We are a pool-care brand and sell through garden centres and online. Our customers own small in-ground and above-ground pools. They dislike vacuuming by hand, and will not buy a robot that trails a mains cable or costs as much as the pool's pump.

We want a cordless pool cleaning robot, made for us under contract. The owner switches it on and lowers it in. It cleans the floor alone, finds its own way back from the walls, and does not keep retracing one track. Afterwards it is lifted out by hand, still full of water, and emptied and rinsed without tools. Floors may slope towards a drain. Children will handle it, so fingers must not reach anything that spins under power. It lives in chlorinated water and in the sun, and is charged with the adaptor that we already supply.

| Need | Target or limit |
|---|---|
| Volume | 30,000 a year |
| Factory cost | at most 45 euros |
| Rated power | 20 W |
| Run time per charge | 90 minutes |
| Depth and sealing | 3 m, IP68 |
| Water temperature | 5 to 35 °C |
| Floor slope to climb and turn back on | 10 degrees |
| Debris held | at least 4 litres |
| Grit retained | 0.2 mm and larger |
| Lifting force, by hand | 150 N |
| Dry mass | at most 5.5 kg |
| Overall size, for our storage box | at most 550 x 380 x 360 mm |
| Adaptor | 8.4 V, 1 A; keyed plug for two 2.4 mm pins at 9.2 mm centres |

# The design

Two figures size the energy: 20 W for 90 minutes is 30 Wh. The adaptor's 8.4 V is the charging voltage of two lithium-ion cells in series, so I take four 18650 cells of 2.5 Ah as 2S2P: 7.4 V, 5 Ah, 37 Wh. Cells of 2 Ah would give 29.6 Wh, which is just short at the full 20 W even when they are new.

**One motor for suction and travel**

The obvious layout has a pump motor and two geared wheel motors. It needs three sealed shafts and a reversing drive, and every watt at the wheels is lost to suction. At 45 euros I don't want it. The pump throws water out anyway, so I let that jet push the robot on four free wheels.

The nozzle is 29 x 19 mm less a 2.8 mm vane, and the duct lies 24 degrees aslant, which leaves about 4.6 cm². At an estimated 64 l/min the water leaves at 2.3 m/s, and 1.07 kg/s x 2.3 m/s gives 2.5 N. The impeller is 48 mm across and needs about 46 mN m at 2,200 rpm, plus 5 for the seals. The 555-size motor is rated 55 mN m, so the margin is only 7%. Shaft power is 0.051 x 230 = 11.7 W; with some 7 W of loss the draw is just under 19 W.

Thrust this small limits the weight in water. The dry chamber wants to float the robot, so two steel bars of 34 x 15 x 25 mm, 100 g each, lie in the tray, far below that chamber. I estimate 4 N of net weight. On 10 degrees that pulls back with 4 x sin 10° = 0.7 N. Bars of 72 mm would make it 6 N and 1.0 N: the robot would sit steadier and climb worse.

**Turning back without a second actuator**

To reverse, the nozzle must point the other way. A servo would need another wet shaft and a wall sensor. Instead the whole turret swivels freely, and the slanted jet turns it: 2.5 N passes 38 mm from the axis, about 0.1 N m. Fins on a deflector at each end of the cover straighten the jet again.

A paddle on the turret decides when. Under way, drag lays it back, and a tab on its hub catches one of two posts on the cover. At a wall the drag stops, two foam floats raise the paddle, the tab clears the post and the turret goes round to the other one. The floats have only about 0.004 N m to spare by estimate, so the paddle turns on a plain wet pin with no spring.

The swivel is an acetal ring between turret and cover. At 59 mm mean radius and a friction of 0.2, 0.1 N m overcomes 8.5 N of pressing, which is about 0.8 kPa of suction on the 113 mm bore. The 20 x 110 mm inlet uses an estimated 0.2 kPa of that. The rest belongs to the filter: when it clogs, the robot stops reversing. This stays open: the mesh's loss with 4 litres of dirt must be worked out, and above 0.6 kPa the swivel needs a smaller ring or the filter more mesh.

To avoid retracing, the rear axle pivots near one end, and its far end rolls along a slot at each reversal. One way the robot runs straight; the other way the axle skews by 3, 5 or 7 degrees, set by a pull-out pin. A soft plug closes each of the two holes that the pin leaves free. With a 268 mm wheelbase, 7 degrees gives a circle of 268 / tan 7° = 2.2 m radius.

**A dry turret over a wet tray**

Everything electric sits in the turret, so no cable crosses the swivel. Placing the dry chamber beside the filter costs mesh: 550 mm less a 145 mm turret and 127 mm of ends and rails leaves 278 mm for the dome. With the turret on top it can be 352 mm long, and a larger mesh puts off the clogging that stops the reversing. So the turret stands on top.

At 3 m the water presses 0.3 bar on the base, some 350 N inside the O-ring, and this pushes the base into the shell. The 2.5 mm cord is squeezed 0.6 mm. Ten screws hold the joint, and a rib in the base stiffens the widest gap between them. The motor shaft passes two greased lip seals. The motor stands on a 2.5 mm aluminium plate, which carries heat to the wetted base and backs it against pressure. I estimate the pack at under 50 °C in 35 °C water.

Water enters through the floor and rises through the mesh, so dirt stays in the tray. A flap closes the inlet when the pump stops, and a soft flap behind its own strainer drains the tray on lifting. Six bars and a ring across the pump's eye leave gaps of about 5 mm.

In a lift, 150 N runs from the handle through the shell's ten screws, then four in the bottom plate. The handle pulls 80 mm off the axis, so the rear two can take 38 + 65 = 103 N each, and one of the three bayonet lugs some 200 N on 54 mm², or 4 MPa. The cover then pulls the tray up through two side latches, 75 N each.

**Making and assembling it**

At 30,000 a year moulds pay for nearly everything. Shells, wheels and tray are ASA for sun and chlorine, mostly with 2.5 to 3 mm walls and about 1 degree of draft. The cover is shaped to need no slides; the tray needs five. Side latches, slide ring, stop posts, rollers, rake clip and switch slider are acetal, the impeller and filter frame glass-filled PP, tyres, filter seal, rake blade and hole plugs TPE, and the paddle clear PC. In metal, the stub axles are headed, the rear axle is turned from bar, the cooling plate is stamped and the ballast is sawn, zinc plated and potted. I buy the motor, pack, seals, O-rings, mesh, reed switch and screws.

The switch is a magnet in a slider that works the reed through the wall, so it needs no hole. Two electrodes keep the pump off out of water. The leads of pack and motor are 200 to 230 mm long, so they can be plugged in with the shell lying beside the base.

Seals, motor and pack go onto the base, and the shell closes over them. Impeller, paddle and bottom plate follow from below. The turret then drops through the ring into the cover, and the locking plate turns in from underneath. The tray gets its ballast, flaps, axles and wheels, then filter, cover and latches. For cleaning, two latches free the cover and the filter lifts out. A new pack takes longer: the turret comes out of the cover after one screw, then the bottom plate comes off with four, and only then can the shell's ten be reached.

**Against the brief**

- Power: not shown; just under 19 W rests on an estimated torque. The draw must be measured, and the impeller trimmed above 20 W.
- Run time: met by calculation, about 117 minutes from a new pack. One that has lost a tenth of its capacity still gives 0.9 x 37 Wh / 19 W, or 105 minutes; with 2 Ah cells it would miss 90. The price is a dearer pack and a charge of over 5 hours at the adaptor's 1 A. Cold water is to be tested.
- Depth and IP68: to be tested, every turret for leaks.
- Water temperature: to be tested at 35 °C, where motor and pack run warmest.
- Chlorine and sun: ASA suits both. The acetal parts, the PC paddle and the NBR shaft seals need stabilised grades and a long soak test, or other materials.
- Slope: not shown, with little in hand. At 6 N of net weight the robot would climb 10 degrees at full thrust, but only 8 to 9 with a weak pack or poor friction. So at the worst it manages 6 x sin 8° = 0.84 N, less 0.05 N that the guard may cost: 0.79 N. At 4 N the slope takes 4 x sin 10° = 0.69 N, which leaves about an eighth. Some 80 g of caught sand uses that up, so it needs more thrust or less weight, and turning back on the slope isn't worked out. It needs a pool trial with a weak pack; whether so light a robot sinks upright is to be tested too.
- Debris: met. The dome holds 2.4 litres and the tray under it more than 2.
- Grit: met under way, with 0.18 mm mesh in filter and strainer. The axle pin's two unused holes, 5.4 mm wide, would let grit out of the tray on lifting, so they are plugged. The hard inlet flap isn't shown to close to 0.2 mm; it may need a soft lip.
- Lifting: not shown. Screw threads, lugs, latch pegs, the handle's root and the cover's deck are to be calculated for the off-centre pull and tested at 150 N. Beside 3.9 kg, that force lifts 11 litres of water; the robot's full volume must be checked against this.
- Mass: met, 3.9 kg.
- Size: met, 479 x 335 x 321 mm over rake, latch rails and switch.
- Adaptor: met, two 2.4 mm pins at 9.2 mm in a keyed pocket.
- Fingers: met at the pump's eye by its dimensions, and thin at the nozzle; both are to be tested with a child's test finger. With the cover on, the filter closes off the pump's eye. With it off, six bars alone would leave gaps of 9 mm, and a small finger would meet the impeller 25 mm in; then only the electrodes keep the pump still, and under water they let it run. With the ring the gaps are 5 mm, and the test finger is 8.6 mm thick. The bars are only 1.3 mm thick, so the eye keeps 5.4 cm² open, not 2% less than with 1.9 mm bars and no ring; I allow 0.05 N of thrust for that. The nozzle's two openings, about 12 mm wide, lie some 60 mm from the impeller, just beyond the 58 mm of the child's test finger; the nozzle needs another vane only if that finger touches in the test.
- Turning back at walls and not retracing: open until the clogging is worked out, then to be tested in a pool, with a clean and a part-clogged filter.
- Emptying without tools: met, two hand latches and a loose filter.
- Volume: moulds and headed and stamped metal parts suit 30,000 a year, but cycle and assembly times have yet to show it.
- Cost: not costed; a priced parts list must come to 45 euros or less before release. The single motor, the passive reversing and the slide-free cover serve it.

**Fingers first**

Of all these tests the one with the child's test finger comes first, since the impeller can hurt a child. It holds up the release until the finger has stayed clear of the impeller, at the guard and at the nozzle.

design.py (build123d, millimetres) builds the pieces and their assembly, and ends with product, the parts list, where each made piece names the folder of its shop programs. Its other words: bodies: what moves as one, the first standing still; joins: how the copies of a body hold; joints: a tree, each at 0 in the pose drawn; after: joints that move first; holds_by: the pair that keeps a setting, or hand, or load; stops: copies that meet at the end of a range; followers: pushed along until they touch; rolls: how it runs on the floor; cables: drawn only; order: each copy with the way it comes from, and how far; show: about six seconds of the product at work; along: threaded on before the wire is fixed; in_place: wound, tied or threaded where it sits; limbs: a latch, tab or flap that bends as part of its piece; yearly: how many are made in a year; spec: the ratings, loads, sizes and flows of such a product; turn: leaves its place by turning; drives: what moves each axis. Part 1 of 3:

FILE: design.py
"""Cordless jet-driven pool-floor cleaner. +x is the drain end, the paddle lies at -y, the nozzle points to -x."""

from bisect import bisect
from functools import cache
from math import atan2, cos, degrees, exp, hypot, radians, sin, sqrt, tan

from build123d import *
from build123d.topology import SkipClean


DRAFT = 1  # degrees, on moulded walls
FINE = 0.6  # degrees, on ribs and in bores
SHUT_OFF = 3  # degrees, where the halves of a mould meet
GATE_FLAT = 0.35  # room for a gate's stub, on an edge that lies in a close pocket
SIDES = (-1, 1)
SCREW_D, PILOT_D, CLEAR_D, BOSS_D = 2.9, 2.3, 3.4, 6.4  # thread-forming screws ST2.9

# Body: a quarter of its plan, the seam between tray and cover, and the cover's surfaces
PLAN = [(0, 157), (50, 153.5), (98, 143), (134, 131.5), (166, 119), (192, 106.5), (206, 94), (215, 76), (221, 54), (224, 28), (225, 0)]
SEAM = [  # x, height of the seam, top of the cover's rim
    (0, 69.5, 73.5), (48, 69.5, 73.5), (57, 72, 77), (67, 80, 85.5), (77, 90, 96), (87, 100.5, 106), (98, 110, 114.5), (108, 115.7, 120), (121, 120, 124),
    (134, 121.3, 125.3), (150, 119, 123.2), (166, 113, 118), (181, 101.5, 107.5), (191, 88, 95), (198, 75, 83), (204, 70.5, 76), (210, 71.5, 76), (215, 76.5, 81),
    (220, 86.5, 90.5), (221.5, 88, 92), (225, 88, 92)]
SEAM_Z, SEAM_GAP = 69.5, 0.3  # the gap is a shadow line only: behind it the cover's tongue stands in the tray's rebate, and suction draws it shut
REBATE = (1.3, 2.5)  # the lip that it leaves on the tray's wall, and its depth
LATCH_SEAT_Z = SEAM_Z - 0.1  # behind the latches the cover lies flat on the tray
BROW_Z = 88
DECK_Z, DECK_R = 145.5, 500
SHOULDER = [(0, 75, 0.16, 0.0054), (92, 69, 0.18, 0.0034), (134, 65, 0.22, 0.002), (180, 61, 0.42, 0.001), (205, 58, 0.6, 0.001), (225, 55, 0.6, 0.001)]  # x, crease y, slope, bow
FLANK = [(0, 157), (52, 155.5), (75, 149.5), (95, 146.5), (134, 150), (225, 165)]  # x, y of the side pod's foot
FLANK_SLOPE = 1.5
FENDER = [(0, 40), (100, 30), (134, 22), (180, 16), (205, 12), (225, 12)]  # x, width of the fender's lip
RIM_R = 2.2
COVER_WALL, TRAY_WALL = 2.8, 3
FLOOR_Z, FLOOR_FLAT, FLOOR_R = 13, 80, 500  # the floor is flat to this x, then curves up
WAIST_Z = 45
TUCK = [(0, 11), (60, 10.5), (130, 7), (190, 3), (225, 3)]  # x, how far the wall leans in below the waist
WELL = [(48, -5), (58, 10), (66, 24), (69.5, 48), (74.5, 74), (90, 96), (110, 110), (134, 115.5), (159, 110.7), (177.7, 95.7), (186.5, 72), (190, 48), (192, 20), (193, -5)]
WELL_STEPS = [(98, 19), (99.5, 12.5), (103.5, 7), (110, 3), (119, 0.8)]  # y, how far the well's arch has closed in
WELL_Y = WELL_STEPS[0][0]
LEDGE_Z = 67.3  # the filter's seat
RECESS_TOP, RECESS_X, RECESS_LEAN = LEDGE_Z - TRAY_WALL, 202, 10  # the scoop under each end: its back wall's top, and that wall's lean
RAIL_X, RAIL_HALF, RAIL_Z = 234, 30, (73.5, 85.5)
RAIL_SLOT_X, RAIL_SLOTS = (225.6, 231.5), [(-24, -11), (-7, 7), (11, 24)]
DIMPLE_Z = 91.5
PEG = [(213, 7), (218, 4.2)]  # the tray's peg that shows in the cover's dimple

# Wheels and axles
WHEEL_X, WHEEL_R, WHEEL_W, WHEEL_Y = 134, 53.5, 37, 121.5  # WHEEL_Y: the inner face
DRUM_R, LIP_R, DISH = 47.9, 44.5, 4
TYRE_BORE_R = 46.8  # before it is stretched onto the drum
TREADS, FACE_Z = 24, WHEEL_W - DISH
NOTCH = [(5, 33.5), (12.5, 48), (-12.5, 48), (-5, 33.5)]
VEE = [(8.5, 0), (27.5, 35)]  # a rib of the wheel's V
BADGE = [(0, -11), (4.6, -2.6), (-4.6, -2.6)]
CAP_R, CAP_Z = 17.5, FACE_Z - 1.8
CAP_LEG_X = (12.5, 14.1)
AXLE_D, JOURNAL_D = 12, 9.9
HUB_BORE, HUB_Z = 10.15, (0, 23)
WASHER_D, WASHER_T = 20, 2  # ISO 7089 size 10, in acetal
BOSS_Y = WHEEL_Y - WASHER_T - 0.3
STUB_GRIP, STUB_BORE = 18, 9.8
AXLE_SHOULDER, AXLE_END, AXLE_TAP = BOSS_Y, WHEEL_Y + HUB_Z[1] + 0.3, (5, 12, 16)  # M5: thread depth, drill depth
STUB = (JOURNAL_D, STUB_GRIP + AXLE_END - BOSS_Y, 16, 2.5)  # shank, its length, head, its height
# The rear axle swings between the fixed pin and a rib. It is free to turn, so its far end rolls along its slot to the trailing side at each reversal:
# the two hubs turn it, against the rubbing in the near slot and at the pin.
PIVOT_Y, SKEW = -75, 7
AXLE_GROOVE = (3, 1.5)  # radius of its section, and its depth: the fixed pin stands in it, and keeps the axle from sliding along
SLOT_Y = BOSS_Y - 3.5  # the end of the bosses in which it slides
LOCK_SETTINGS, LOCK_PIN_D, LOCK_TOP = ((42, SKEW), (54, 5), (66, 3)), 5.5, 73  # y of each hole, and the skew that it allows
PIVOT_X = -WHEEL_X - (AXLE_D + LOCK_PIN_D) / 2 + AXLE_GROOVE[1] - 0.1  # the fixed pin
TUNNEL_X = (-WHEEL_X - 27, -WHEEL_X + 10)
GRIP_X = 3.8 - TUNNEL_X[0]  # the rear scoop, which is the hand grip, reaches to the tunnel's wall
TUNNEL_Z = WHEEL_R + AXLE_D / 2 + 0.6
ROLLER_X, ROLLER_Y, ROLLER_Z, ROLLER_D, ROLLER_W = 186, 88, 29.5, 24, 7
ROLLER_PIN = (3, 18)  # ISO 8745

# Latches, ballast, inlet, drain, filter
LATCH_HALF, LATCH_PLAY = 36, 0.6
LATCH_PIVOT, LATCH_PEG_D, LATCH_OPEN = (139, 28), 5, 25  # (y, z)
LATCH_FOOT_Z, LATCH_HEEL_Z = 14.2, 15.5  # the heel, well below the pivot, stops the open latch on the tray
LATCH_SLOT = LATCH_PEG_D / 2 + 0.4  # half width of the slot in which a peg turns
LATCH_BACK = ((133, FLOOR_Z), (142, SEAM_Z))  # the wall behind the latch
LATCH_RAIL_Y, LATCH_RAIL_Z = (157, 167.5), (54, 66.5)
CATCH_Y, CATCH_Z, CATCH_FLOOR, CATCH_BACK = (139, 142), 88, 83, 127.5
STEP, STEP_GAP = (22, 146, 73), 0.5  # half width, edge and top of the cover's step, by which the latch carries the tray
CATCH_X, BARB = 24, 0.8  # where the cover's lip rises, and how far the hook lies behind it
BALLAST, BALLAST_Y, BALLAST_TOP = (34, 15, 25), 117, LEDGE_Z - TRAY_WALL  # it sinks the robot upright, yet leaves it light enough for the jet to drive it up a slope
POTTING_Z = 16.3  # resin is poured over each bar in the upturned tray, and fills the pocket so that it traps no air
LID_T, LID_SCREW, LID = 2.5, (42, 116), (47, 106.5, 132)  # the lid lies flush in the floor: its half length, inner and outer edge
INLET, INLET_Z = (10, 55), 25  # half length, half width; the top of its chimney; it takes 0.2 kPa of suction
FLAP_PIVOT, FLAP_EAR_Y, FLAP_OPEN = (-20, 26), 31, 60  # (x, z)
FLAP_SCREW = (-25, 33)
SQUEEGEE_AT, SQUEEGEE_TURN, SQUEEGEE_L = (49, 70), 12, 56
DRAIN_SCREWS, DRAIN_SCREW_DROP, DRAIN_FLAP_T = (-37.5, -12.5, 12.5, 37.5), 5.5, 1.6  # they hang the flap, and hold the strainer behind the wall
STRAINER_T, STRAINER_BOSS, STRAINER_BARS = 2.4, 9.5, (-30, 0, 30)
DRAIN = [(42, -13), (59, -30)]  # half of the window, measured down the wall from its top
DOME = [(LEDGE_Z, 176, 85, 26), (74, 175.8, 84.8, 26), (84, 172, 82, 27), (96, 160, 77, 30), (108, 132, 69, 34), (116, 96, 61, 40), (119, 66, 54, 44)]  # z, half length, half width, corner
FLANGE_T, MESH_T, FILTER_PIN_X = 2.5, 0.4, 76
FILTER_LIP = (0.9, 0.4)  # the soft lip round the flange: its thickness, and how far it is drawn into the tray's wall
FILTER_EDGE = (2.6, 4.4, 5.8)  # from the wall: the lip's root, the frame's edge, and the step under it at which the seal ends

# Cover fittings and swivel
SEAT_R, SEAT_Z = 64, 146.5
BORE_R, BORE_Z = 56.5, 137.4
RING_Z = BORE_Z - 0.4  # the slide ring stands out of the bore, and takes the turret's buoyancy too
FOOT = [(114, 37), (101, 37, 2), (101, 52, 3), (199, 42, 10)]  # half of the deflector's foot
FOOT_T = 2.2
FOOT_SCREW, FOOT_SEAT_Z = (136, 20), 121
SHELF = ((114, 133.2), (208, 146.6))
SHELF_HALF, SHELF_T, FIN_PITCH, THROAT_X = 44, 2.6, 36.5, 156
FIN = [(125.5, 133.5), (131, 187, 4), (152, 191.5, 40), (169, 188, 22), (200, 144)]
POST_PLATE, POST_FLOOR, POST_SCREW_Y = [(15, 85), (10, 115.5)], 123, 93
POST_TOP, POST_FACE, POST_T, POST_Y = 157.8, -0.3, 3.3, (104.5, 116.5)
RAKE_X, RAKE_T, RAKE_TOP, RAKE_BROW, RAKE_JOINT, RAKE_HALF = 238, 6, 93, 79, 69.5, 62
RAKE_TAB = [(11, 0), (7, -4)]
PRONG_X = (RAIL_SLOT_X[1] - 4.5, RAIL_SLOT_X[1])  # the part of each slot that the rake takes

# Turret
PLATE_Z, SPLIT_Z, SHELL_Z, FLANGE_Z = 149, 161, 173, 187  # undersides of bottom plate, base and shell; the shell's shoulder
TURRET_R, NOZZLE_X, NOZZLE_HALF = 72.5, -87, 22.5
SHELL_WALL, PUMP_WALL = 2.8, 2.5
SPINE = [(78.5, 165), (76.3, 194), (72, 218), (66.5, 238), (59.5, 253), (49, 268), (36, 281), (21, 291.3), (4, 300), (-16, 306.8), (-36, 311), (-52, 312),
         (-67, 310.3), (-84, 304.8), (-104, 295.8), (-126, 283.3), (-141, 273), (-151, 264), (-155.3, 256.5)]
CHIN = [(-154.5, 248), (-149.5, 238), (-140, 227.5)]  # under the handle's tip
HEEL = [(-90.5, 184.5), (-87.8, 180), (-86.2, 165)]
GRIP = [(-46, 272), (-52.5, 286), (-63, 291), (-77, 288), (-99, 280), (-118, 269), (-131, 259), (-135, 249), (-130, 242), (-117, 231), (-103, 221),
        (-85, 210), (-68, 204), (-57, 207), (-49, 219), (-45, 245)]  # the handle's opening
GRIP_FLARE = [(0, 0), (7, 0.9), (13, 3.2), (18, 7), (23.5, 12)]  # y, how far the opening has widened
WEB = [(-108, 223.5), (-93, 217.5), (-80, 218), (-68, 226), (-58, 237), (-51, 255)]
TOWER = [(-53, 0), (-52, 11), (-48, 25), (-42.5, 37), (-31, 44), (-18, 45.3), (-5, 43), (17, 36.5), (42, 29), (69, 20.5), (84, 15)]  # its plan above the shoulder
TOWER_DRAFT = 1.7
TOWER_CROWN = [(-1, 4.5), (18, 5.5), (25, 8), (32, 12), (56, 27)]  # y, how far the tower's top lies under the spine
FACET = ((44, 252), (23.5, 304))  # (y, z); its edges are creases
BULGE = [(16, 52, 227), (30, 47, 222), (46, 39, 216), (58, 32, 210), (76, 24, 202)]  # y, half length, top
NICHE, NICHE_VENT = (55, 5.5, 243.2), 64.4  # in the spine: its back, half width and floor; the x of the vent at its edge
SEAL_R = (59.2, 62.2)  # the land round the dry chamber
ORING = (119, 2.5)
GROOVE = 1.9  # the ring is squeezed 0.6; the base gives back 0.16 of that between the screws, and 0.25 after creep
SHELL_SCREW_R, SHELL_SCREWS = 66.6, (30, 70, 110, 146, 172, 188, 214, 250, 290, 330)
TALL_BOSSES = {70: 6, 110: 6, 172: 12}  # under the humps and the heel: how much deeper each is cored
FENCE_H, FRONT_RIB = 9.5, 38  # the base's spigot, and half the angle of the rib under the pack: they keep the seal's groove flat between the screws
BASE_VENTS = (0, 90)  # let the air out from under the base
PLATE_SCREW_R, PLATE_SCREW_Z = 65.3, 157.8
VOLUTE = [(-92, 13.3), (-21, -19.8, 1.5), (-32, -4, 25), (-24, 24, 28), (0, 35, 30), (27, 27, 30), (39.5, 0, 32), (30, -30, 34), (-6, -47, 45), (-72, -23.8, 20),
          (-92, -16)]
JET_SKEW = 24  # the jet leaves aslant and turns the freed turret with 0.1 N m; the deflectors' fins straighten it
EYE_R, IMPELLER_R, VANES = 15, 24, 6  # 64 L/min at 46 mN m; with 5 mN m for the seals the motor takes 18.6 W
IMPELLER_Z, IMPELLER_HUB = (PLATE_Z + PUMP_WALL + 1, 159.5), (152, 159)  # the vanes' lower edge and the shroud; the hub's ends
LARGE_WASHER = (3.2, 9, 0.8)  # DIN 9021; the impeller is clamped between two, against the shaft's shoulder
SHAFT_D, SHAFT_END_D, FLAT = 4, 3, 2.5  # the end takes the impeller on a flat, and an M3 nut
SHOULDER_Z, SHAFT_END = IMPELLER_HUB[1] + LARGE_WASHER[2], IMPELLER_HUB[0] - 6
LOCK_Z, LOCK_SCREW = RING_Z - 0.5, (0, 33)
SWIVEL_R, COLLAR_R, LUG_R, LUGS, LUG_ARC, LOCK_TURN = 54.3, 48.4, 51.2, (40, 160, 280), 24, 32  # bayonet
LUG_Z = (LOCK_Z + 0.1, 139.4)  # collar and lugs reach down to the locking plate, and shut its windows
GUARD_BARS, GUARD_RING = 6, (8.8, 9.9)  # across the pump's eye: they leave gaps of 5, too narrow for a child's finger
PADDLE_BOSS_Y, PADDLE_BOSS_D, PADDLE_PIN_D, PIN_HEAD_Y = -76, 22, 5, -58
PADDLE_LEAN, PADDLE_RANGE = 42, (-13, 60)  # from upright, as it stands; its swing from there
PADDLE_KEY = (4, 3)  # half width and height of the rib on the boss, which stops the paddle both ways
HUB_END, TAB_END, BLADE_T, BLADE_ROOT = -101.5, -112, 1.8, 4.2  # the hub passes the posts with 2.5 to spare
PADDLE_PIN = (PADDLE_PIN_D, PIN_HEAD_Y - HUB_END - 3, 8.5, 1.8)
BLADE = [(-80.2, 5), (-76.8, 52, 9), (-49, 62, 9), (-50, 129, 9), (-96, 129, 40), (-128, 92, 40), (-118, 13, 3), (HUB_END + 0.5, 13), (HUB_END + 0.5, 5)]  # (y, length)
FLOATS, FLOAT_D, FLOAT_NECK = ((-62, 114), (-61, 95)), 17, 12  # they lift the paddle at a standstill
# The motor stands on an aluminium plate that lies on 76 cm2 of the wetted base, and backs it against the water's pressure.
# Of the motor's 7 W of loss it passes 4.3 W: in water of 35 C the plate reaches 47 C, the can 65 C and the pack under 50 C.
COOLER, COOLER_T = [(-56, 56, 55), (23, 56, 55), (46, 33, 8), (46, 21.5, 3), (16.5, 21.5, 2)], 2.5  # half of its outline
COOLER_SCREWS = [(-50, 0), (-21, -45), (-21, 45), (30, -40), (30, 40)]
LEAD_POST, LEAD_POST_D = (-31, 14), 4  # a pair; they clock the plate, and keep the leads off the motor
MOTOR_Z, MOTOR_D, MOTOR_L, MOTOR_BOSS, MOTOR_HOLES = SHELL_Z + COOLER_T, 35.8, 57, (13, 4), 25  # the face of a 555-size motor: pilot 13, two M3 at 25
LIP_SEAL, LIP_SEAL_Z = (10, 4), (161, 165)  # two, with grease between them; the water presses them against their shoulder
PACK_X, PACK_W, PACK_L = 19, 37.4, 67  # four 18650 cells upright
FOAM, FOAM_T = [(-11, -14, 3), (11, -14, 3), (11, 14, 3), (-11, 14, 3)], 3
BOARD, BOARD_Z, BOARD_T, BOARD_HOLES = (-41, 17, 22), 272, 1.6, ((-31, 0), (11, -16.5), (11, 16.5))
PLUGS = {"pack": (10, 0), "motor": (-20, 16.5), "sensors": (-22, -17), "charge": (-9, -17)}  # on the board
LAMP_X, LAMP_Z, LAMP = -3, 299.6, (2.7, 9.5)
PORT_X, PORT_Y, PORT_Z, PORT_T = 13, 4.6, 287, 6  # takes the adaptor's keyed two-pin plug, 9.2 between centres
ELECTRODE, ELECTRODE_T, ELECTRODE_HEAD = (-38, 21.6, 304.5), 10.5, (5.6, 1.8)  # its seat, the boss under it; its head
CROSS = (2.8, 0.8, 1)  # in the electrode's head: length, width, depth
CONTACT_D, PORT_PIN_L, PORT_COLLAR = 2.4, 9, (5.5, 1.2)  # the charging pin's collar is a hexagon, sunk in the port's floor
PORT_SEAT = PORT_Z - PORT_COLLAR[1]
TAIL_D, TAIL_PITCH, TAIL_L, TAIL_OUT = 2, 0.4, 6.5, 4.8  # each contact's M2 tail, which passes its O-ring untouched, and how far it stands out of its boss
TAIL_NUT, TERMINAL = (4, 1.6), (4.5, 0.5, 8.5)  # a ring terminal lies between two nuts: its outside, thickness and reach
PIN_RING, PIN_GLAND = (2.3, 1.5), (4.7, 2.1)  # the O-ring under each contact's head, and its seat
REED, REED_AT = (3, 14, 3), (-42, 304.5)
SLIDER_X, SLIDER_Z, SLIDER_L, SLIDER_W, SLIDER_H, SLIDER_TRAVEL = -43, 311.3, 20, 18, 4.4, 10
MAGNET_AT, FRICTION_X, FRICTION_RING = (-5.5, 4.6), 5, (3, 2)  # in the slider; the magnet lies over one end of the reed
CAP_PLAN = [(-153.9, 17.3, 2), (-60, 15.6), (-14, 15.2, 5)]
CAP_T = 2.6
HUMP = [(-13, 304), (-18, 312.5), (-26, 316.8), (-42, 319), (-61, 318), (-77, 313.5), (-88, 304)]
CAP_SCREWS = ((-22, 309.7), (-143, 265.5))  # x, and the boss's top


# ---------------------------------------------------------------- sketching and features
def level(z, x=0, y=0):
    """The plane of a plan view at height z: sketches in (x, y), depth along +z."""
    return Plane((x, y, z), (1, 0, 0), (0, 0, 1))


def side(y, x=0, z=0):
    """The plane of a side view: sketches in (x, z), depth along -y."""
    return Plane((x, y, z), (1, 0, 0), (0, -1, 0))


def across(x, y=0, z=0):
    """The plane of an end view: sketches in (y, z), depth along +x."""
    return Plane((x, y, z), (0, 1, 0), (1, 0, 0))


def polar(r, angle):
    return r * cos(radians(angle)), r * sin(radians(angle))


def rect(x0, x1, y0, y1):
    return [(x0, y0), (x1, y0), (x1, y1), (x0, y1)]


def twin(half):
    """An outline from its half, mirrored about the sketch's first axis."""
    return [*half, *[(p[0], -p[1], *p[2:]) for p in reversed(half) if p[1]]]


def pair(half):
    """An outline from its half, mirrored about the sketch's second axis."""
    return [*half, *[(-p[0], *p[1:]) for p in reversed(half) if p[0]]]


def sketch(points, r=0):
    """A face from its corners (u, v) or (u, v, radius); r rounds those that name no radius."""
    if sum(a[0] * b[1] - b[0] * a[1] for a, b in zip(points, [*points[1:], points[0]])) < 0:
        points = points[::-1]
    corners = []
    for i, p in enumerate(points):
        here, radius = Vector(p[:2]), p[2] if len(p) > 2 else r
        back, on = ((Vector(points[(i + k) % len(points)][:2]) - here).normalized() for k in (-1, 1))
        half = radians(back.get_angle(on)) / 2
        if radius:
            corners.append([here + back * radius / tan(half), here + (back + on).normalized() * (radius / sin(half) - radius), here + on * radius / tan(half)])
        else:
            corners.append([here])
    edges = []
    for a, b in zip(corners, [*corners[1:], corners[0]]):
        if len(a) == 3:
            edges.append(Edge.make_three_point_arc(*a))
        if (b[0] - a[-1]).length > 1e-6:
            edges.append(Edge.make_line(a[-1], b[0]))
    return Face(Wire(edges))


def grown(points, by):
    """An outline moved outward, with its corner radii."""
    turn = 1 if sum(a[0] * b[1] - b[0] * a[1] for a, b in zip(points, [*points[1:], points[0]])) > 0 else -1
    out = []
    for i, p in enumerate(points):
        a, b = ((Vector(q[:2]) - Vector(o[:2])).normalized() for o, q in ((points[i - 1], p), (p, points[(i + 1) % len(points)])))
        shift = Vector(a.Y + b.Y, -a.X - b.X) * (turn * by / (1 + a.dot(b)))
        out.append((p[0] + shift.X, p[1] + shift.Y, *[max(r + by * (1 if a.cross(b).Z * turn > 0 else -1), 0.3) for r in p[2:]]))
    return out


def prism(plane, points, depth, r=0, taper=DRAFT):
    """A sketch extruded from the plane, narrowing by the draft."""
    if depth < 0:
        plane, points = Plane(plane.origin, plane.x_dir, -plane.z_dir), [(p[0], -p[1], *p[2:]) for p in points]
    face, way = sketch(points, r), Vector(0, 0, abs(depth))
    return plane * (Solid.extrude_taper(face, way, taper) if taper else Solid.extrude(face, way))


def cone(plane, d, depth, taper=FINE):
    """A circle extruded from the plane, narrowing by the draft."""
    plane = Plane(plane.origin, plane.x_dir, plane.z_dir * (1 if depth > 0 else -1))
    if not taper:
        return Solid.make_cylinder(d / 2, abs(depth), plane)
    return Solid.make_cone(d / 2, d / 2 - abs(depth) * tan(radians(taper)), abs(depth), plane)


def spun(points, plane=Plane.XY, r=0, arc=360):
    """A half section (radius, height) revolved about the plane's normal."""
    return plane * Solid.revolve(Plane.XZ * sketch(points, r), arc, Axis.Z)


def join(shapes):
    add(shapes, clean=False)


def take(shapes):
    add(shapes, clean=False, mode=Mode.SUBTRACT)


def keep(shape):
    add(shape, clean=False, mode=Mode.INTERSECT)


def pad(*args, **kwargs):
    join(prism(*args, **kwargs))


def pocket(*args, **kwargs):
    take(prism(*args, **kwargs))


def peg(*args, **kwargs):
    join(cone(*args, **kwargs))


def bore(*args, **kwargs):
    take(cone(*args, **kwargs))


def mirrored(shape, plane):
    return shape.fuse(shape.mirror(plane), glue=True)


def table(rows):
    """A function through rows (x, a, b, ...): smooth, and never overshooting them."""
    xs, ys = [r[0] for r in rows], [r[1:] for r in rows]
    rates = [[(v - u) / (x1 - x0) for u, v in zip(a, b)] for x0, x1, a, b in zip(xs, xs[1:], ys, ys[1:])]
    slopes = [rates[0], *([2 * p * q / (p + q) if p * q > 0 else 0 for p, q in zip(a, b)] for a, b in zip(rates, rates[1:])), rates[-1]]

    def read(x):
        k = min(max(bisect(xs, x) - 1, 0), len(xs) - 2)
        h = xs[k + 1] - xs[k]
        t = min(max((x - xs[k]) / h, 0), 1)
        out = [(1 + 2 * t) * (1 - t) ** 2 * a + t * (1 - t) ** 2 * h * p + t * t * (3 - 2 * t) * b + t * t * (t - 1) * h * q
            for a, b, p, q in zip(ys[k], ys[k + 1], slopes[k], slopes[k + 1])]
        return out if len(out) > 1 else out[0]

    return read


def blend(a, b, width):
    """The higher of two surfaces, with a fillet between them."""
    return max(a, b) + max(width - abs(a - b), 0) ** 2 / (4 * width)


def contour(*runs):
    """A closed section from runs of points: a run of two is a line, a longer one a spline; lines close the gaps."""
    edges = []
    for run, after in zip(runs, [*runs[1:], runs[0]]):
        if len(run) > 1:
            edges.append(Edge.make_line(*run) if len(run) == 2 else Edge.make_spline(list(run), parameters=list(range(len(run)))))
        if (Vector(run[-1]) - Vector(after[0])).length > 1e-6:
            edges.append(Edge.make_line(run[-1], after[0]))
    return Wire(edges)


def inset(points, by, closed=False):
    """The points of a curve moved to their left."""
    n, out = len(points), []
    for i, p in enumerate(points):
        a, b = (points[i - 1], points[(i + 1) % n]) if closed else (points[max(i - 1, 0)], points[min(i + 1, n - 1)])
        run = hypot(b[0] - a[0], b[1] - a[1])
        out.append((p[0] - by * (b[1] - a[1]) / run, p[1] + by * (b[0] - a[0]) / run))
    return out


def along(points, count, closed=False):
    """Evenly spaced points on the spline through the given ones."""
    curve = Edge.make_spline([Vector(p) for p in points], periodic=closed)
    return [tuple(curve @ (k / (count - (not closed))))[:2] for k in range(count)]


# ---------------------------------------------------------------- the body's skin, a quarter of it
QUARTER = prism(level(0), rect(0, 250, 0, 180), 160, taper=0)
seam, shoulder, flank, fender, tuck = table(SEAM), table(SHOULDER), table(FLANK), table(FENDER), table(TUCK)


@cache
def stations(count=64):
    """Places along the plan: angle, radius, x, and the radial length of one millimetre square to the wall."""
    plan = Edge.make_spline([Vector(p) for p in PLAN], tangents=[(1, 0, 0), (0, -1, 0)])
    places = [(plan @ (k / count), plan % (k / count)) for k in range(count, -1, -1)]
    return [(atan2(p.Y, p.X), p.length, p.X, 1 / abs(p.normalized().cross(t).Z)) for p, t in places]


@cache
def plan_tables():
    return table([(a, r) for a, r, _, _ in stations()]), table([(x, r * sin(a)) for a, r, x, _ in reversed(stations())])


def flare(z):
    """The draft of the tray's wall about the seam."""
    return (z - SEAM_Z) * tan(radians(0.8))


def deck(x):
    return DECK_Z - DECK_R + sqrt(DECK_R**2 - x * x)


def floor(x):
    return FLOOR_Z + FLOOR_R - sqrt(FLOOR_R**2 - max(abs(x) - FLOOR_FLAT, 0) ** 2)


def hood(x, y):
    """Deck, shoulder, side pod and fender, blended."""
    crease, slope, bow = shoulder(x)
    out = blend(y - crease, 0, 3)
    pod = -blend(slope * out + bow * out * out - deck(x), -SEAM[0][2] - FLANK_SLOPE * (flank(x) - y), 6)
    depth = plan_tables()[1](x) - y
    return blend(pod, seam(x)[1] + 0.03 * depth - 0.6 * blend(depth - fender(x), 0, 6) - 1.5, 7)


def cover_height(x, y):
    """The hood, drawn down to meet the rim."""
    x, y = abs(x), abs(y)
    r, rim = hypot(x, y), plan_tables()[0](atan2(y, x))
    ex, ey = x * rim / r, y * rim / r
    return hood(x, y) + (seam(ex)[1] - hood(ex, ey)) * exp(-max(rim - r, 0) / 7)


def swept(section, step=1):
    """A quarter of the body, lofted through radial sections."""
    return Solid.make_loft([Plane((0, 0, 0), (cos(a), sin(a), 0), (sin(a), -cos(a), 0)) * section(a, r, x, k) for a, r, x, k in stations()[::step]])


def rebate_z(x):
    """The floor of the tray's rebate; it stays above the filter's lip."""
    return blend(seam(x)[0] - REBATE[1], LEDGE_Z + FILTER_LIP[0] + 0.2, 1.5)


def over_the_seam(a, r, x, k):
    """What is cut from the top of the tray's wall."""
    top, low = seam(x)[0], rebate_z(x)
    lip = r + (flare(top) - REBATE[0]) * k
    return sketch([(r + 8, 140), (r + 8, top), (lip, top), (lip - 0.1 * k, low), (lip - 2.3 * k, low), (lip - 2.4 * k, top), (r - 7 * k, top), (r - 7 * k, 140)]).wire()


def cover_outside(a, r, x, k):
    low = seam(x)[0] + SEAM_GAP
    edge, top = r + flare(low) * k, []
    for i in range(33):
        d = (edge - 50) * (hypot(i, 3) - 3) / (hypot(32, 3) - 3)
        round_off = RIM_R * (1 - sqrt(1 - (1 - min(d / RIM_R / k, 1)) ** 2))
        top.append((edge - 0.1 - d, cover_height((edge - d) * cos(a), (edge - d) * sin(a)) - round_off))
    tongue = edge - (REBATE[0] + 0.1) * k
    return contour(top, [(top[-1][0], 50), (edge - 5 * k, 50)], [(edge - 5 * k, rebate_z(x)), (tongue - 0.25 * k, rebate_z(x))], [(tongue, low), (edge, low)])


def cover_inside(a, r, x, k):
    low = seam(x)[0]
    edge, top = r + (flare(low) - COVER_WALL) * k, []
    for i in range(25):
        q = edge - (edge - 45) * (hypot(i, 1.5) - 1.5) / (hypot(24, 1.5) - 1.5)
        u, v = q * cos(a), q * sin(a)
        slopes = [(cover_height(u + du, v + dv) - cover_height(u - du, v - dv)) / 4 for du, dv in ((2, 0), (0, 2))]
        top.append((q, cover_height(u, v) - COVER_WALL * min(hypot(1, *slopes), 1.9)))
    top[0] = (edge, max(top[0][1], low + 1.3))
    return contour(top, [(top[-1][0], 40), (edge + 0.8, 40)])


def hull_section(wall):
    def section(a, r, x, k):
        lean = tuck(x)
        base = floor(x - (lean + 7) * k * cos(a))
        skirt = [(flare(WAIST_Z), WAIST_Z), (-lean / 2 - 0.2, (WAIST_Z + base + 7) / 2), (-lean, base + 7), (-lean - 3.3, base + 1.8), (-lean - 9, base - 1)]
        skirt = [(r + u * k, v) for u, v in inset(skirt, -wall)]
        return contour(skirt, [(30, -10 - wall), (30, 128 + wall)], [(r + (flare(128) - wall) * k, 128 + wall)])

    return section


def hull(wall=0):
    """A quarter of the tray's outside, or of the room within that wall."""
    with BuildPart() as part:
        join(swept(hull_section(wall), 2))
        pad(level(0), rect(0, 40, 0, 40), 128 + wall, taper=0)
        with BuildSketch(side(200)):
            with BuildLine():
                rise = RadiusArc((FLOOR_FLAT, FLOOR_Z + wall), (240, floor(240) + wall), -FLOOR_R)
                Polyline(rise @ 1, (240, -30), (-10, -30), (-10, FLOOR_Z + wall), rise @ 0)
            make_face()
        extrude(amount=210, mode=Mode.SUBTRACT)
    return part.part


def well(wall=0):
    """A wheel well, open below and to the side; it leans by the draft."""
    arch = lambda y, closed: side(y) * contour([(u, v if 0 < i < 24 else -5) for i, (u, v) in enumerate(inset(along(WELL, 25), wall - closed))])
    rows = [(y - wall * lean, closed + wall * (1 - sqrt(1 - lean * lean))) for (y, closed), lean in zip(WELL_STEPS, (1, 0.92, 0.68, 0.38, 0.1))]
    upright = Solid.make_loft([arch(*row) for row in rows]).fuse(Solid.make_loft([arch(*rows[-1]), arch(170, -1.8)]), glue=True)
    return upright.rotate(Axis((0, WELL_Y, WHEEL_R), (1, 0, 0)), -FINE)


def recess_plane():
    """The back wall of the front scoop: sketches in (y, height from its top), depth outward."""
    return Plane((RECESS_X, 0, RECESS_TOP), (0, 1, 0), (cos(radians(RECESS_LEAN)), 0, -sin(radians(RECESS_LEAN))))


def recess(back, lean, wall=0):
    """The scoop under an end, open below."""
    def mouth(x, lean, top, foot):
        half = [(top + wall * 0.6, RECESS_TOP + wall), (foot + wall * 1.2, 28), (foot + wall * 1.2 + 1, 5)]
        return Wire.make_polygon([(x - (RECESS_TOP - z) * tan(radians(lean)), y, z) for y, z in pair(half)])

    first = mouth(back - wall, lean, 46 - (RECESS_X - back) / 9, 74 - (RECESS_X - back) / 9)
    return Solid.make_loft([first, mouth(RECESS_X + 3, RECESS_LEAN, 48, 77), mouth(RECESS_X + 32, RECESS_LEAN, 60, 108)], ruled=True)


# ---------------------------------------------------------------- cover and its fittings
def deck_slab(top, bottom):
    """What lies between two depths under the deck's arc."""
    return prism(level(60), rect(90, 215, -80, 80), 110, taper=0) & spun(rect(DECK_R - bottom, DECK_R - top, 0, 200), Plane((0, 100, DECK_Z - DECK_R), (0, 0, -1), (0, -1, 0)))


def dimple(wall=0):
    """The funnel at each end of the deck."""
    foot = grown(twin([(210, 10, 1.5), (220.3, 6, 1.5)]), wall * 0.7)
    mouth = grown(twin([(204.5, 18.5, 2.5), (222, 11, 2.5)]), wall)
    return Solid.make_loft([level(DIMPLE_Z - wall) * sketch(foot).wire(), level(104) * sketch(mouth).wire()], ruled=True)


def make_cover():
    half = LATCH_HALF + LATCH_PLAY
    with BuildPart() as room, SkipClean():
        join(swept(cover_inside))
        join(spun([(40, 130), (SEAT_R - 2.5, 130), (SEAT_R - 2.8, SEAT_Z - COVER_WALL), (40, SEAT_Z - COVER_WALL)], arc=90))
        bore(level(SEAT_Z), 2 * (BORE_R + 2.6), BORE_Z - SEAT_Z, DRAFT)
        take(prism(level(140), grown(twin(FOOT), 3.8), -50) & deck_slab(-5, FOOT_T + 2.6))
        bore(level(130, *FOOT_SCREW), 14.5, FOOT_SEAT_Z - 2.5 - 130, DRAFT)
        pocket(level(150), grown(pair(POST_PLATE), 3.3), POST_FLOOR - 2.6 - 150, r=3)
        take(dimple(2.4))
        pocket(level(135), rect(-10, half + 3.6, CATCH_BACK - 3.2, 170), CATCH_FLOOR - COVER_WALL - 135)
        pocket(level(85), rect(-10, half + 2.7, CATCH_Y[0] - 0.2, 170), LATCH_SEAT_Z - 85)
        pocket(level(85), rect(-10, half - 6, CATCH_BACK - 2, CATCH_BACK + 0.4), LEDGE_Z + FLANGE_T - 85)  # presses the filter down
        pocket(level(108), rect(196, 205, 28, 30.4), LEDGE_Z + FLANGE_T - 108, taper=FINE)
        for x, y0 in ((60, 52), (95, 56)):  # ribs under the deck
            pocket(level(150), rect(x - 1, x + 1, y0 - 70 * (x > 70), 104), 127 - 150, taper=FINE)
    with BuildPart() as cover, SkipClean():
        join(swept(cover_outside))
        join(spun([(40, 135), (SEAT_R + 0.3, 135), (SEAT_R, SEAT_Z, 0.8), (40, SEAT_Z)], arc=90))
        take(room.part)
        take(prism(level(140), grown(twin(FOOT), 0.8), -50, taper=FINE) & deck_slab(-5, FOOT_T + 0.1))
        bore(level(130, *FOOT_SCREW), 9, FOOT_SEAT_Z - 130, DRAFT)
        bore(level(125, *FOOT_SCREW), CLEAR_D + 0.1, -10)
        pocket(level(150), grown(pair(POST_PLATE), 0.75), POST_FLOOR - 150, r=2, taper=FINE)
        bore(level(125, 0, POST_SCREW_Y), CLEAR_D + 0.1, -10)
        take(dimple())
        pocket(level(DIMPLE_Z + 1), grown(twin(PEG), 0.45), -5, r=1.2)
        pocket(level(135), rect(-10, half + 0.9, CATCH_BACK - 0.5, 170), CATCH_Z - 135, r=3)
        pocket(level(CATCH_Z + 1), rect(-10, half - 0.5, CATCH_BACK + 1, CATCH_Y[0]), CATCH_FLOOR - CATCH_Z - 1, r=0.8)
        pocket(level(CATCH_Z + 1), rect(-10, half, CATCH_Y[1] - 0.3, 170), -25, taper=FINE)
        pocket(level(CATCH_Z + 1), rect(-10, CATCH_X, CATCH_Y[0] - 1, 150), -BARB - 1.5)
        join(prism(level(SEAM_Z + SEAM_GAP + 0.15), rect(-10, STEP[0], CATCH_Y[0] + 1, STEP[1]), STEP[2] - SEAM_Z - SEAM_GAP - 0.15, r=1) & QUARTER)
        bore(level(SEAT_Z + 1), 2 * BORE_R + 0.05, -110)
    with BuildPart() as whole, SkipClean():
        join(mirrored(mirrored(cover.part, Plane.XZ), Plane.YZ))
    return whole.part


def shelf_z(x):
    (x0, z0), (x1, z1) = SHELF
    return z0 + (x - x0) * (z1 - z0) / (x1 - x0)


def make_deflector():
    (x0, z0), (x1, z1) = SHELF
    under = lambda x: (x, shelf_z(x) - SHELF_T)
    with BuildPart() as hollow:
        pad(level(112), rect(123, THROAT_X - 2.6, -41.5, 41.5), 30, r=3)
        pocket(side(60), [under(110), under(170), (170, 150), (110, 150)], 120, taper=0)
    with BuildPart() as part:
        pad(side(60), [(x0, deck(x0) - 1), (x0 + 0.1, z0), (x1, z1, 1), (*under(x1), 1), (*under(THROAT_X - 1.5), 6), (THROAT_X + 1, deck(THROAT_X + 1) - 0.4, 4),
            (172, deck(172) - 1), (150, deck(150) - 1.5)], 120, taper=0)
        keep(prism(level(110), twin([(x0 - 3, SHELF_HALF + 1.4), (x1 + 0.6, SHELF_HALF - 0.2, 9)]), 45))
        join(prism(level(95), twin(FOOT), 50, taper=0) & deck_slab(0, FOOT_T))
        for y in (-FIN_PITCH, 0, FIN_PITCH):
            join(prism(side(y + 3), FIN, 6, taper=0) & prism(across(120, y), pair([(1.35, 130), (0.7, 195)]), 90, taper=0))
        for y in (-14, 14):
            rib = [(THROAT_X - 1, 120.5), under(THROAT_X - 1.5), (202, shelf_z(202) - 1), (201, shelf_z(201) - 4.5), (172, 133), (168, 122.5), (187, deck(187) - 0.3),
                (170, deck(170) - 1)]
            join(prism(side(y + 3), rib, 6, taper=0) & prism(level(100, 0, y), twin([(150, 1.2), (205, 0.6)]), 50, taper=0))
        take(hollow.part)
        for y in (-29, 0, 29):
            pocket(across(THROAT_X + 4, y, 128.5), rect(-4.5, 4.5, -1.7, 1.7), -9, r=1.2)
        for y in (-FOOT_SCREW[1], FOOT_SCREW[1]):
            peg(level(shelf_z(FOOT_SCREW[0]) - 1.5, FOOT_SCREW[0], y), BOSS_D + 0.2, FOOT_SEAT_Z - shelf_z(FOOT_SCREW[0]) + 1.5)
            bore(level(FOOT_SEAT_Z, FOOT_SCREW[0], y), PILOT_D + 0.1, 12.3)
    return part.part


def make_stop_post():
    (_, y0), (_, y1) = POST_PLATE
    slope = lambda down: prism(across(-30), [(y0 - 10, 148.5 - down), (y1 + 10, 126 - down), (y1 + 10, 170), (y0 - 10, 170)], 60, taper=0)
    inner, outer = POST_Y
    blade = [(inner - 8, 137.5), (inner - 1, 141, 6), (inner, POST_TOP, 2), (outer - 1.5, POST_TOP, 5), (outer - 1.2, 129.5)]
    web = [(POST_FACE + 0.5, 125), (POST_FACE, POST_TOP + 1), (POST_FACE - POST_T, POST_TOP + 1), (POST_FACE - POST_T - 0.5, 125)]
    gusset = [(-9.3, 131), (7, 131), (POST_FACE - 0.5, 143), (POST_FACE - POST_T + 0.5, 148)]
    with BuildPart() as hollow:
        pad(level(POST_FLOOR), grown(pair(POST_PLATE), -2.2), 25, r=1)
        take(slope(2.4))
        bore(level(143, 0, POST_SCREW_Y), BOSS_D + 0.3, POST_FLOOR - 143)
    with BuildPart() as part:
        pad(level(POST_FLOOR), pair(POST_PLATE), 25, r=1.8, taper=FINE)
        take(slope(0))
        join(prism(across(-8), blade, 12, taper=0) & prism(side(125), web, 35, taper=0))
        join(prism(side(116), gusset, 8, taper=0) & prism(level(130), rect(-15, 15, 110.7, 113.1), 20))
        take(hollow.part)
        bore(level(POST_FLOOR, 0, POST_SCREW_Y), PILOT_D + 0.1, 13.5)
    return part.part


def make_slide_ring():
    with BuildPart() as part:
        join(spun([(SWIVEL_R + 0.35, PLATE_Z, 0.6), (SEAT_R - 1, PLATE_Z, 0.5), (SEAT_R - 1, SEAT_Z), (BORE_R + 0.055, SEAT_Z), (BORE_R - 0.05, RING_Z + 0.4), (BORE_R - 0.4, RING_Z),
            (SWIVEL_R + 0.5, RING_Z)]))
    return part.part


# ---------------------------------------------------------------- tray and its fittings
def latch_wall(wall=0):
    """The recess in which a side latch lies."""
    (y0, z0), (y1, z1) = LATCH_BACK
    back = lambda z: (y0 + (z - z0) * (y1 - y0) / (z1 - z0) - wall, z)
    half = LATCH_HALF + LATCH_PLAY + wall
    end = lambda z, wide: level(z) * sketch(rect(-5, half + wide, back(z)[0], 170)).wire()
    return Solid.make_loft([end(0, 0.7), end(SEAM_Z + 5, -0.1)], ruled=True)


def tray_room(wall):
    """A quarter of the room inside the tray."""
    return hull(wall).cut(well(wall), latch_wall(wall))


def lock_holes():
    """The fixed pin's hole, then the three settings of the movable one."""
    reach = (AXLE_D + LOCK_PIN_D) / 2 + WHEEL_X + PIVOT_X
    return [(PIVOT_X, PIVOT_Y), *[(PIVOT_X - (y - PIVOT_Y) * tan(radians(skew)) - reach / cos(radians(skew)), y) for y, skew in LOCK_SETTINGS]]


def drain_openings():
    """The drain's window, and the holes for the screws of its flap."""
    lean = radians(RECESS_LEAN)
    window = prism(across(RECESS_X, 0, RECESS_TOP), pair([(y, z * cos(lean)) for y, z in DRAIN]), -11, r=3)
    return [window, *[cone(across(RECESS_X + 1, y, RECESS_TOP - DRAIN_SCREW_DROP + 0.35), CLEAR_D + 0.4, -7) for y in DRAIN_SCREWS[2:]]]

def ballast_pocket(x0):
    """From that x to its end, open below."""
    long, thick, _ = BALLAST
    return prism(level(FLOOR_Z + 1, 0, BALLAST_Y), grown(rect(x0, long / 2, -thick / 2, thick / 2), 0.8), BALLAST_TOP - FLOOR_Z - 1, r=0.6, taper=0.55)


def squeegee_plane(z, sx=1, sy=1):
    return Plane((sx * SQUEEGEE_AT[0], sy * SQUEEGEE_AT[1], z), (*polar(1, sx * sy * SQUEEGEE_TURN), 0), (0, 0, 1))


def oblong(x0, x1, r):
    return [(*p, r - 0.01) for p in rect(x0 - r, x1 + r, -r, r)]


def axle_slot(sign):
    """Where the rear axle's middle lies in the boss on that side, straight and skewed."""
    shift = -(sign * SLOT_Y - PIVOT_Y) * tan(radians(SKEW))
    return sorted((-WHEEL_X, -WHEEL_X + shift))


def roller_pin_hole(sx=1, sy=1):
    """The pin's seat, and the wider way to it."""
    d, length = ROLLER_PIN
    section = [(0, 0), (d / 2 - 0.04, 0), (d / 2 - 0.04, length - 0.5), (d / 2 + 0.5, length + 0.3), (d / 2 + 0.65, length + 12), (0, length + 12)]
    return spun(section, Plane((sx * ROLLER_X, sy * (ROLLER_Y - length / 2), ROLLER_Z), z_dir=(0, sy, 0)))


def tray_ends():
    """A quarter of the tray's outside and of its room, as far as front and rear are alike."""
    half, (long, thick, _), pivot = LATCH_HALF + LATCH_PLAY, BALLAST, LATCH_PIVOT
    ballast = rect(-5, long / 2 + 0.3, BALLAST_Y - thick / 2 - 0.3, BALLAST_Y + thick / 2 + 0.3)
    roller = rect(ROLLER_X - ROLLER_D / 2 - 1, ROLLER_X + ROLLER_D / 2 + 1, ROLLER_Y - ROLLER_W / 2 - 0.6, ROLLER_Y + ROLLER_W / 2 + 0.6)
    roller_top = ROLLER_Z + ROLLER_D / 2 + 1
    notch = rect(-SQUEEGEE_L / 2, SQUEEGEE_L / 2, -2, 2)
    with BuildPart() as room, SkipClean():
        join(tray_room(TRAY_WALL))
        pocket(level(10), grown(ballast, 3.3), LEDGE_Z - 10, r=3, taper=FINE)
        pocket(level(10, ROLLER_X, ROLLER_Y), [(-16, -7.1, 3), (16, -7.1, 3), (16, 30), (10, 30), (10, 7.1), (-8.4, 7.1), (-8.4, 30), (-16, 30)], roller_top + 2.6 - 10)
        pocket(level(10, ROLLER_X, ROLLER_Y), rect(-3.6, 3.6, -11.5, 30), ROLLER_Z + 3.6 - 10, r=2)
        pocket(squeegee_plane(FLOOR_Z + 1), grown(notch, 2.5), 8, r=2)
        pocket(level(10), rect(half, half + 8, pivot[0] - LATCH_SLOT - 2.6, 160), pivot[1] + LATCH_PEG_D / 2 + 2.8 - 10)
        pocket(level(FLOOR_Z), rect(-5, LID[0] + 3, LID[1] - 3, 150), LID_T + 2.8, r=4)
        bore(level(FLOOR_Z, *LID_SCREW), BOSS_D + 0.6, 12.5)
        pocket(level(FLOOR_Z + 1), rect(-5, INLET[0] + 2.5, -5, INLET[1] + 2.5), INLET_Z - FLOOR_Z - 1, r=4)
        take([prism(level(11), rect(x - 1.2, x + 1.2, 88, WELL_Y + 4), LEDGE_Z - 11, taper=0.55) for x in (100, 114)])  # ribs that carry the filter
        pocket(level(FLOOR_Z + 1), rect(8.9, 11.1, 100, BALLAST_Y - 7), 36, taper=FINE)  # stays the ballast's pocket
        pocket(level(FLOOR_Z + 1), rect(85, 87.2, -5, WELL_Y), 9)  # floor rib
    with BuildPart() as outside, SkipClean():
        join(hull())
        take([well(), latch_wall()])
        pocket(level(LATCH_SEAT_Z), rect(-5, half + 4, 125, 160), 70, taper=0)
        take(swept(over_the_seam))
        take(ballast_pocket(-5))
        pocket(level(10), grown(roller, 0.3), roller_top - 10, r=1, taper=FINE)
        take(roller_pin_hole())  # opens in the corner of the wall
        pocket(squeegee_plane(FLOOR_Z), notch, 6.3, r=0.6)
        pocket(level(10), rect(half - 2, half + 5.2, pivot[0] - LATCH_SLOT, pivot[0] + LATCH_SLOT), pivot[1] + LATCH_PEG_D / 2 + 0.15 - 10, taper=FINE)
        pocket(level(FLOOR_Z - 1), rect(-10, LID[0] + 0.3, LID[1] - 0.3, 150), LID_T + 1, r=3)
        bore(level(FLOOR_Z + LID_T, *LID_SCREW), PILOT_D + 0.1, 8.2)
        pocket(level(FLOOR_Z), rect(-10, INLET[0], -10, INLET[1]), 15, r=2.5)
    with BuildPart() as fittings:  # the accessory rail, and the peg for the cover
        pad(level(RAIL_Z[1]), rect(222.6, RAIL_X, -5, RAIL_HALF), RAIL_Z[0] - RAIL_Z[1], r=1.5)
        take([prism(level(RAIL_Z[0]), rect(*RAIL_SLOT_X, *slot), 13, r=0.6, taper=FINE) for slot in RAIL_SLOTS[1:]])
        pocket(level(RAIL_Z[0]), rect(*RAIL_SLOT_X, RAIL_HALF - 4.4, RAIL_HALF - 1.7), 8, r=0.6)
        pad(level(LEDGE_Z - 1), twin(PEG), DIMPLE_Z + 2.5 - LEDGE_Z + 1, r=1.2, taper=FINE)
        pocket(level(DIMPLE_Z + 2.5), grown(twin(PEG), -1.6), -2.5, r=0.4)
        keep(QUARTER)
    return outside.part, room.part, fittings.part


def make_tray():
    outside, room, fittings = tray_ends()
    inside, (px, pz), (x0, x1) = FLOOR_Z + TRAY_WALL, FLAP_PIVOT, TUNNEL_X
    wall, reach, slot = Plane((WHEEL_X, WELL_Y - 1, WHEEL_R), (1, 0, 0), (0, 1, 0)), BOSS_Y - WELL_Y + 1, SLOT_Y - WELL_Y + 1
    with BuildPart() as boss:  # for a stub axle
        join([prism(wall.rotated((0, turn, 0)), rect(-31, 31, -1.1, 1.1), reach - 2, taper=FINE) for turn in (45, 135)])
        keep(spun([(0, 0), (30, 0), (30, 2.5), (14, 7), (7, reach - 2), (0, reach - 2)], wall))
        peg(wall, JOURNAL_D + 7, reach, DRAFT)
        take(spun([(0, -STUB_GRIP - 0.5), (STUB_BORE / 2, -STUB_GRIP - 0.5), (STUB_BORE / 2, -0.6), (STUB_BORE / 2 + 0.7, 0.1), (0, 0.1)], wall.offset(reach)))
    with BuildPart() as front, SkipClean():
        join(outside - recess(RECESS_X, RECESS_LEAN))
        take(room - recess(RECESS_X, RECESS_LEAN, TRAY_WALL))
        join([fittings, boss.part])
        take(drain_openings())
    with BuildPart() as rear, SkipClean():  # drawn at +x: the hand grip, the axle's tunnel and the saddle of the suction flap
        join(outside - recess(GRIP_X, DRAFT))
        pocket(level(8), rect(-x1 - 0.7, -x0 + 0.7, -5, WELL_Y - 3.6), TUNNEL_Z - 8, r=2, taper=FINE)
        take(room - [recess(GRIP_X, DRAFT, TRAY_WALL), prism(level(8), rect(-x1 - 3.7, -x0 + 3.7, -5, WELL_Y + 14), TUNNEL_Z + TRAY_WALL - 8, taper=FINE)])
        with BuildPart(mode=Mode.PRIVATE) as saddle:
            peg(level(inside - 1, -FLAP_SCREW[0], FLAP_SCREW[1]), BOSS_D + 0.2, pz + 1.8 - inside + 1)
            pad(level(inside - 1, 0, FLAP_SCREW[1]), rect(-px - 4.2, -FLAP_SCREW[0] - 1, -1.6, 1.6), pz + 1.8 - inside + 1, taper=FINE)
            pocket(level(pz + 1.8, -px, FLAP_SCREW[1]), rect(-1.75, 1.75, -4, 4), -3.4)
            bore(level(pz + 1.8, -FLAP_SCREW[0], FLAP_SCREW[1]), PILOT_D + 0.1, -10)
        join([fittings, saddle.part, prism(level(RECESS_TOP + 1), rect(214, 217, -5, 48), -8, r=1.2) & QUARTER])
    with BuildPart() as tray, SkipClean():
        join(mirrored(front.part.fuse(rear.part.mirror(Plane.YZ), glue=True), Plane.XZ))
        walls = [(Plane((0, sign * (WELL_Y - 1), WHEEL_R), (1, 0, 0), (0, sign, 0)), axle_slot(sign)) for sign in SIDES]
        join([prism(wall, oblong(*ends, AXLE_D / 2 + 3.6), slot) for wall, ends in walls]
            + [cone(level(TUNNEL_Z + 1, *at), LOCK_PIN_D + 4.6, LOCK_TOP - TUNNEL_Z - 1) for at in lock_holes()])
        take([prism(wall.offset(slot), oblong(*ends, AXLE_D / 2 + 0.3), -slot - 4.5, taper=FINE) for wall, ends in walls]
             + [cone(level(LOCK_TOP, *at), LOCK_PIN_D - 0.09, TUNNEL_Z - LOCK_TOP - 1, 0) for at in lock_holes()])
        pad(level(TUNNEL_Z + 1, 0, PIVOT_Y + AXLE_GROOVE[0] + 2.5), rect(AXLE_D / 2 - WHEEL_X + 0.1, x1 + 2, -1.2, 1.2), -12, r=1, taper=FINE)  # faces the fixed pin
    return tray.part


def make_side_latch():
    (py, pz), turn = LATCH_PIVOT, radians(LATCH_OPEN)
    (y0, z0), (y1, z1) = LATCH_BACK
    lean, drop = (y1 - y0) / (z1 - z0), pz - LATCH_HEEL_Z
    heel = py + (y0 + lean * (pz - drop * cos(turn) - z0) - py + drop * sin(turn)) / (cos(turn) + lean * sin(turn))  # meets the tray when open
    outside = [(141.8, LATCH_FOOT_Z), (146.2, 20.5, 8), (156.6, WAIST_Z), (157, 73, 8), (144.8, 91.5, 2), (136.3, 91.8), (135.8, 93), (134.5, 93)]
    hook = [(134.5, CATCH_Z + 0.5), (136.2, CATCH_Z - BARB + 0.05), (145.15, CATCH_Z - BARB - 0.15)]
    notch = [(CATCH_Y[0] - 1.75, CATCH_Z - 1.3), (CATCH_Y[0] - 0.05, CATCH_Z + 0.2), (CATCH_Y[1] + 0.6, CATCH_Z + 0.2), (CATCH_Y[1] + 0.9, CATCH_Z - 1.3)]
    inside = [(154.95, 72.3, 5), (153.8, WAIST_Z + 0.5), (143.7, 21.8, 5), (139.3, LATCH_FOOT_Z + 1.2), (139.3, LATCH_FOOT_Z)]
    cheek = [(heel, LATCH_HEEL_Z), (141, LATCH_FOOT_Z + 0.3), (145.2, 21), (155.5, WAIST_Z), (155.5, 68), (147, 66), (py - LATCH_PEG_D / 2 - 0.5, pz)]
    ear = [(134.8, 90), (134.8, 94.8, 0.6), (141, 94.5, 4), (144, 91.2), (144, 90)]
    edge, under = STEP[1], STEP[2] + STEP_GAP
    shelf = [(edge - 3.6, under + 0.9), (edge - 2.8, under + 0.05), (155.5, under - 0.1), (152.8, under + 3.5), (edge - 3.6, under + 3.2, 1)]
    brace = [(edge + 0.7, under + 1), (edge + 0.7, under - 2), (156, 56), (156, under - 0.5), (154, under + 1)]
    with BuildPart() as part:
        pad(across(-LATCH_HALF), outside + hook + inside, 2 * LATCH_HALF, taper=0)
        join(prism(across(-LATCH_HALF), cheek, 2 * LATCH_HALF, taper=0) - prism(side(130), rect(2.4 - LATCH_HALF, LATCH_HALF - 2.4, 0, 100), -30, taper=FINE))
        keep(prism(side(160), rect(-LATCH_HALF, LATCH_HALF, 0, 100), 30, taper=FINE))
        for sign in SIDES:
            pocket(across(sign * LATCH_HALF), notch, sign * (CATCH_X - 0.8 - LATCH_HALF), taper=FINE)  # takes the cover's lip
            pad(across(sign * (LATCH_HALF - 0.35)), ear, -sign * 2.4, taper=0)
            peg(across(sign * (LATCH_HALF - 1.5), py, pz), LATCH_PEG_D, sign * 6.7, 0)
            take(prism(across(sign * 16 - 3), [(140.8, 12.5), (149.8, 30), (153, 30), (146, 12.5)], 6, taper=0) & prism(side(153, sign * 16), rect(-1.3, 1.3, 0, 40), 14, taper=2))
        pad(side(155.5), rect(-32, 32, 46, 69.5), -2.5, r=4, taper=8)
        pad(side(LATCH_RAIL_Y[0]), rect(-27, 27, *LATCH_RAIL_Z), LATCH_RAIL_Y[0] - LATCH_RAIL_Y[1], r=1.5)
        pocket(side(153), rect(-29.5, 29.5, 48.3, 67), -2.5, r=2)
        join(prism(across(-15), shelf, 30, taper=0) & prism(side(157), rect(-14, 14, 0, 100), 30))
        for x in (-9, 9):
            join(prism(across(x - 2), brace, 4, taper=0) & prism(side(157, x), rect(-1.1, 1.1, 0, 100), 30))
        for x0, x1 in RAIL_SLOTS:
            pocket(level(LATCH_RAIL_Z[1] + 0.5), rect(x0, x1, LATCH_RAIL_Y[0] + 1.3, LATCH_RAIL_Y[1] - 2.5), -14, r=0.6, taper=FINE)
    return part.part


def make_ballast():
    with BuildPart() as part:
        Box(*BALLAST)
    return part.part


def make_potting():
    long, thick, high = BALLAST
    with BuildPart() as part:
        join(ballast_pocket(-long / 2))
        pocket(level(POTTING_Z), rect(-long, long, 0, 2 * BALLAST_Y), -5, taper=0)
        pocket(level(BALLAST_TOP, 0, BALLAST_Y), rect(-long / 2, long / 2, -thick / 2, thick / 2), -high, taper=0)
    return part.part


def make_ballast_lid():
    half, (py, pz), top = LATCH_HALF + LATCH_PLAY, LATCH_PIVOT, FLOOR_Z + LID_T
    with BuildPart() as part:
        pad(level(top), pair([(*LID[:2], 3), (LID[0], 138.5, 1), (half + 7, py + LATCH_SLOT, 1), (half + 0.5, py + LATCH_SLOT), (half + 0.5, LID[2], 1)]), -LID_T)
        for sign in SIDES:
            pad(level(top, sign * (half + 2.9), py), rect(-1.8, 1.8, 0.45 - LATCH_SLOT, LATCH_SLOT - 0.45), pz - LATCH_PEG_D / 2 - 0.15 - top)  # keeps the latch's peg in
            bore(level(top, sign * LID_SCREW[0], LID_SCREW[1]), CLEAR_D + 0.1, -LID_T)
    return part.part


def make_roller():
    r, w, hole = ROLLER_D / 2, ROLLER_W / 2, ROLLER_PIN[0] / 2 + 0.15
    half = [(r - 0.15, w, 2.4), (r - 3.2, w), (r - 3.6, 1.3), (4, 1.3), (3.6, w), (hole, w)]
    with BuildPart() as part:
        join(spun([(r, 0), *half, *[(p[0], -p[1], *p[2:]) for p in reversed(half)]]))
    return part.part


def make_squeegee():
    long = SQUEEGEE_L / 2
    with BuildPart() as part:
        pad(level(0), rect(-long - 0.1, long + 0.1, -2.2, 2.2), 6, r=0.6)
        join(Solid.make_loft([level(0) * sketch(rect(-long, long, -1.6, 1.6), 0.6).wire(), level(-7) * sketch(rect(-long + 2, long - 2, -0.7, 0.7), 0.3).wire()], ruled=True))
    return part.part


def make_suction_flap():
    """About its hinge; the tails meet the floor when it is open."""
    (px, pz), turn = FLAP_PIVOT, radians(FLAP_OPEN)
    tail = (pz - FLOOR_Z - TRAY_WALL - cos(turn)) / sin(turn)
    x0, x1, wide, ear = -INLET[0] - 3 - px, INLET[0] + 3.5 - px, INLET[1] + 3.5, FLAP_EAR_Y
    with BuildPart() as part:
        pad(level(-1), twin([(x1, wide, 4), (x0, wide, 3), (x0, ear), (-1, ear), (-1, ear - 3), (-tail, ear - 3), (-tail, ear - 8), (x0, ear - 8)]), 2, taper=0)
        pad(level(1), rect(-px - 0.7, -px + 0.7, -wide + 6, wide - 6), 3)
        for sign in SIDES:
            peg(side(sign * (ear - 7)), 3, -sign * 12, 0)
    return part.part


def make_drain_flap():
    with BuildPart() as part:
        pad(level(0), pair([(44, -10, 3), (65, -33, 3)]), DRAIN_FLAP_T, taper=0)
        for y in DRAIN_SCREWS:
            pad(level(0, y), pair([(3.6, -1.9, 3.2), (5, -11)]), DRAIN_FLAP_T, taper=0)
            bore(level(0, y, -DRAIN_SCREW_DROP), CLEAR_D - 0.2, DRAIN_FLAP_T, 0)
        pocket(level(DRAIN_FLAP_T, 0, -14.5), rect(-70, 70, -1, 1), -0.5, taper=30)  # the crease at which it bends
    return part.part


def strainer_window(by=0):
    return grown(pair([(y, z, 2) for y, z in DRAIN]), by)


def make_strainer_mesh():
    """As fine as the filter's; it lies in the strainer's back."""
    with BuildPart() as part:
        pad(level(-STRAINER_T), strainer_window(2), MESH_T, taper=0)
    return part.part
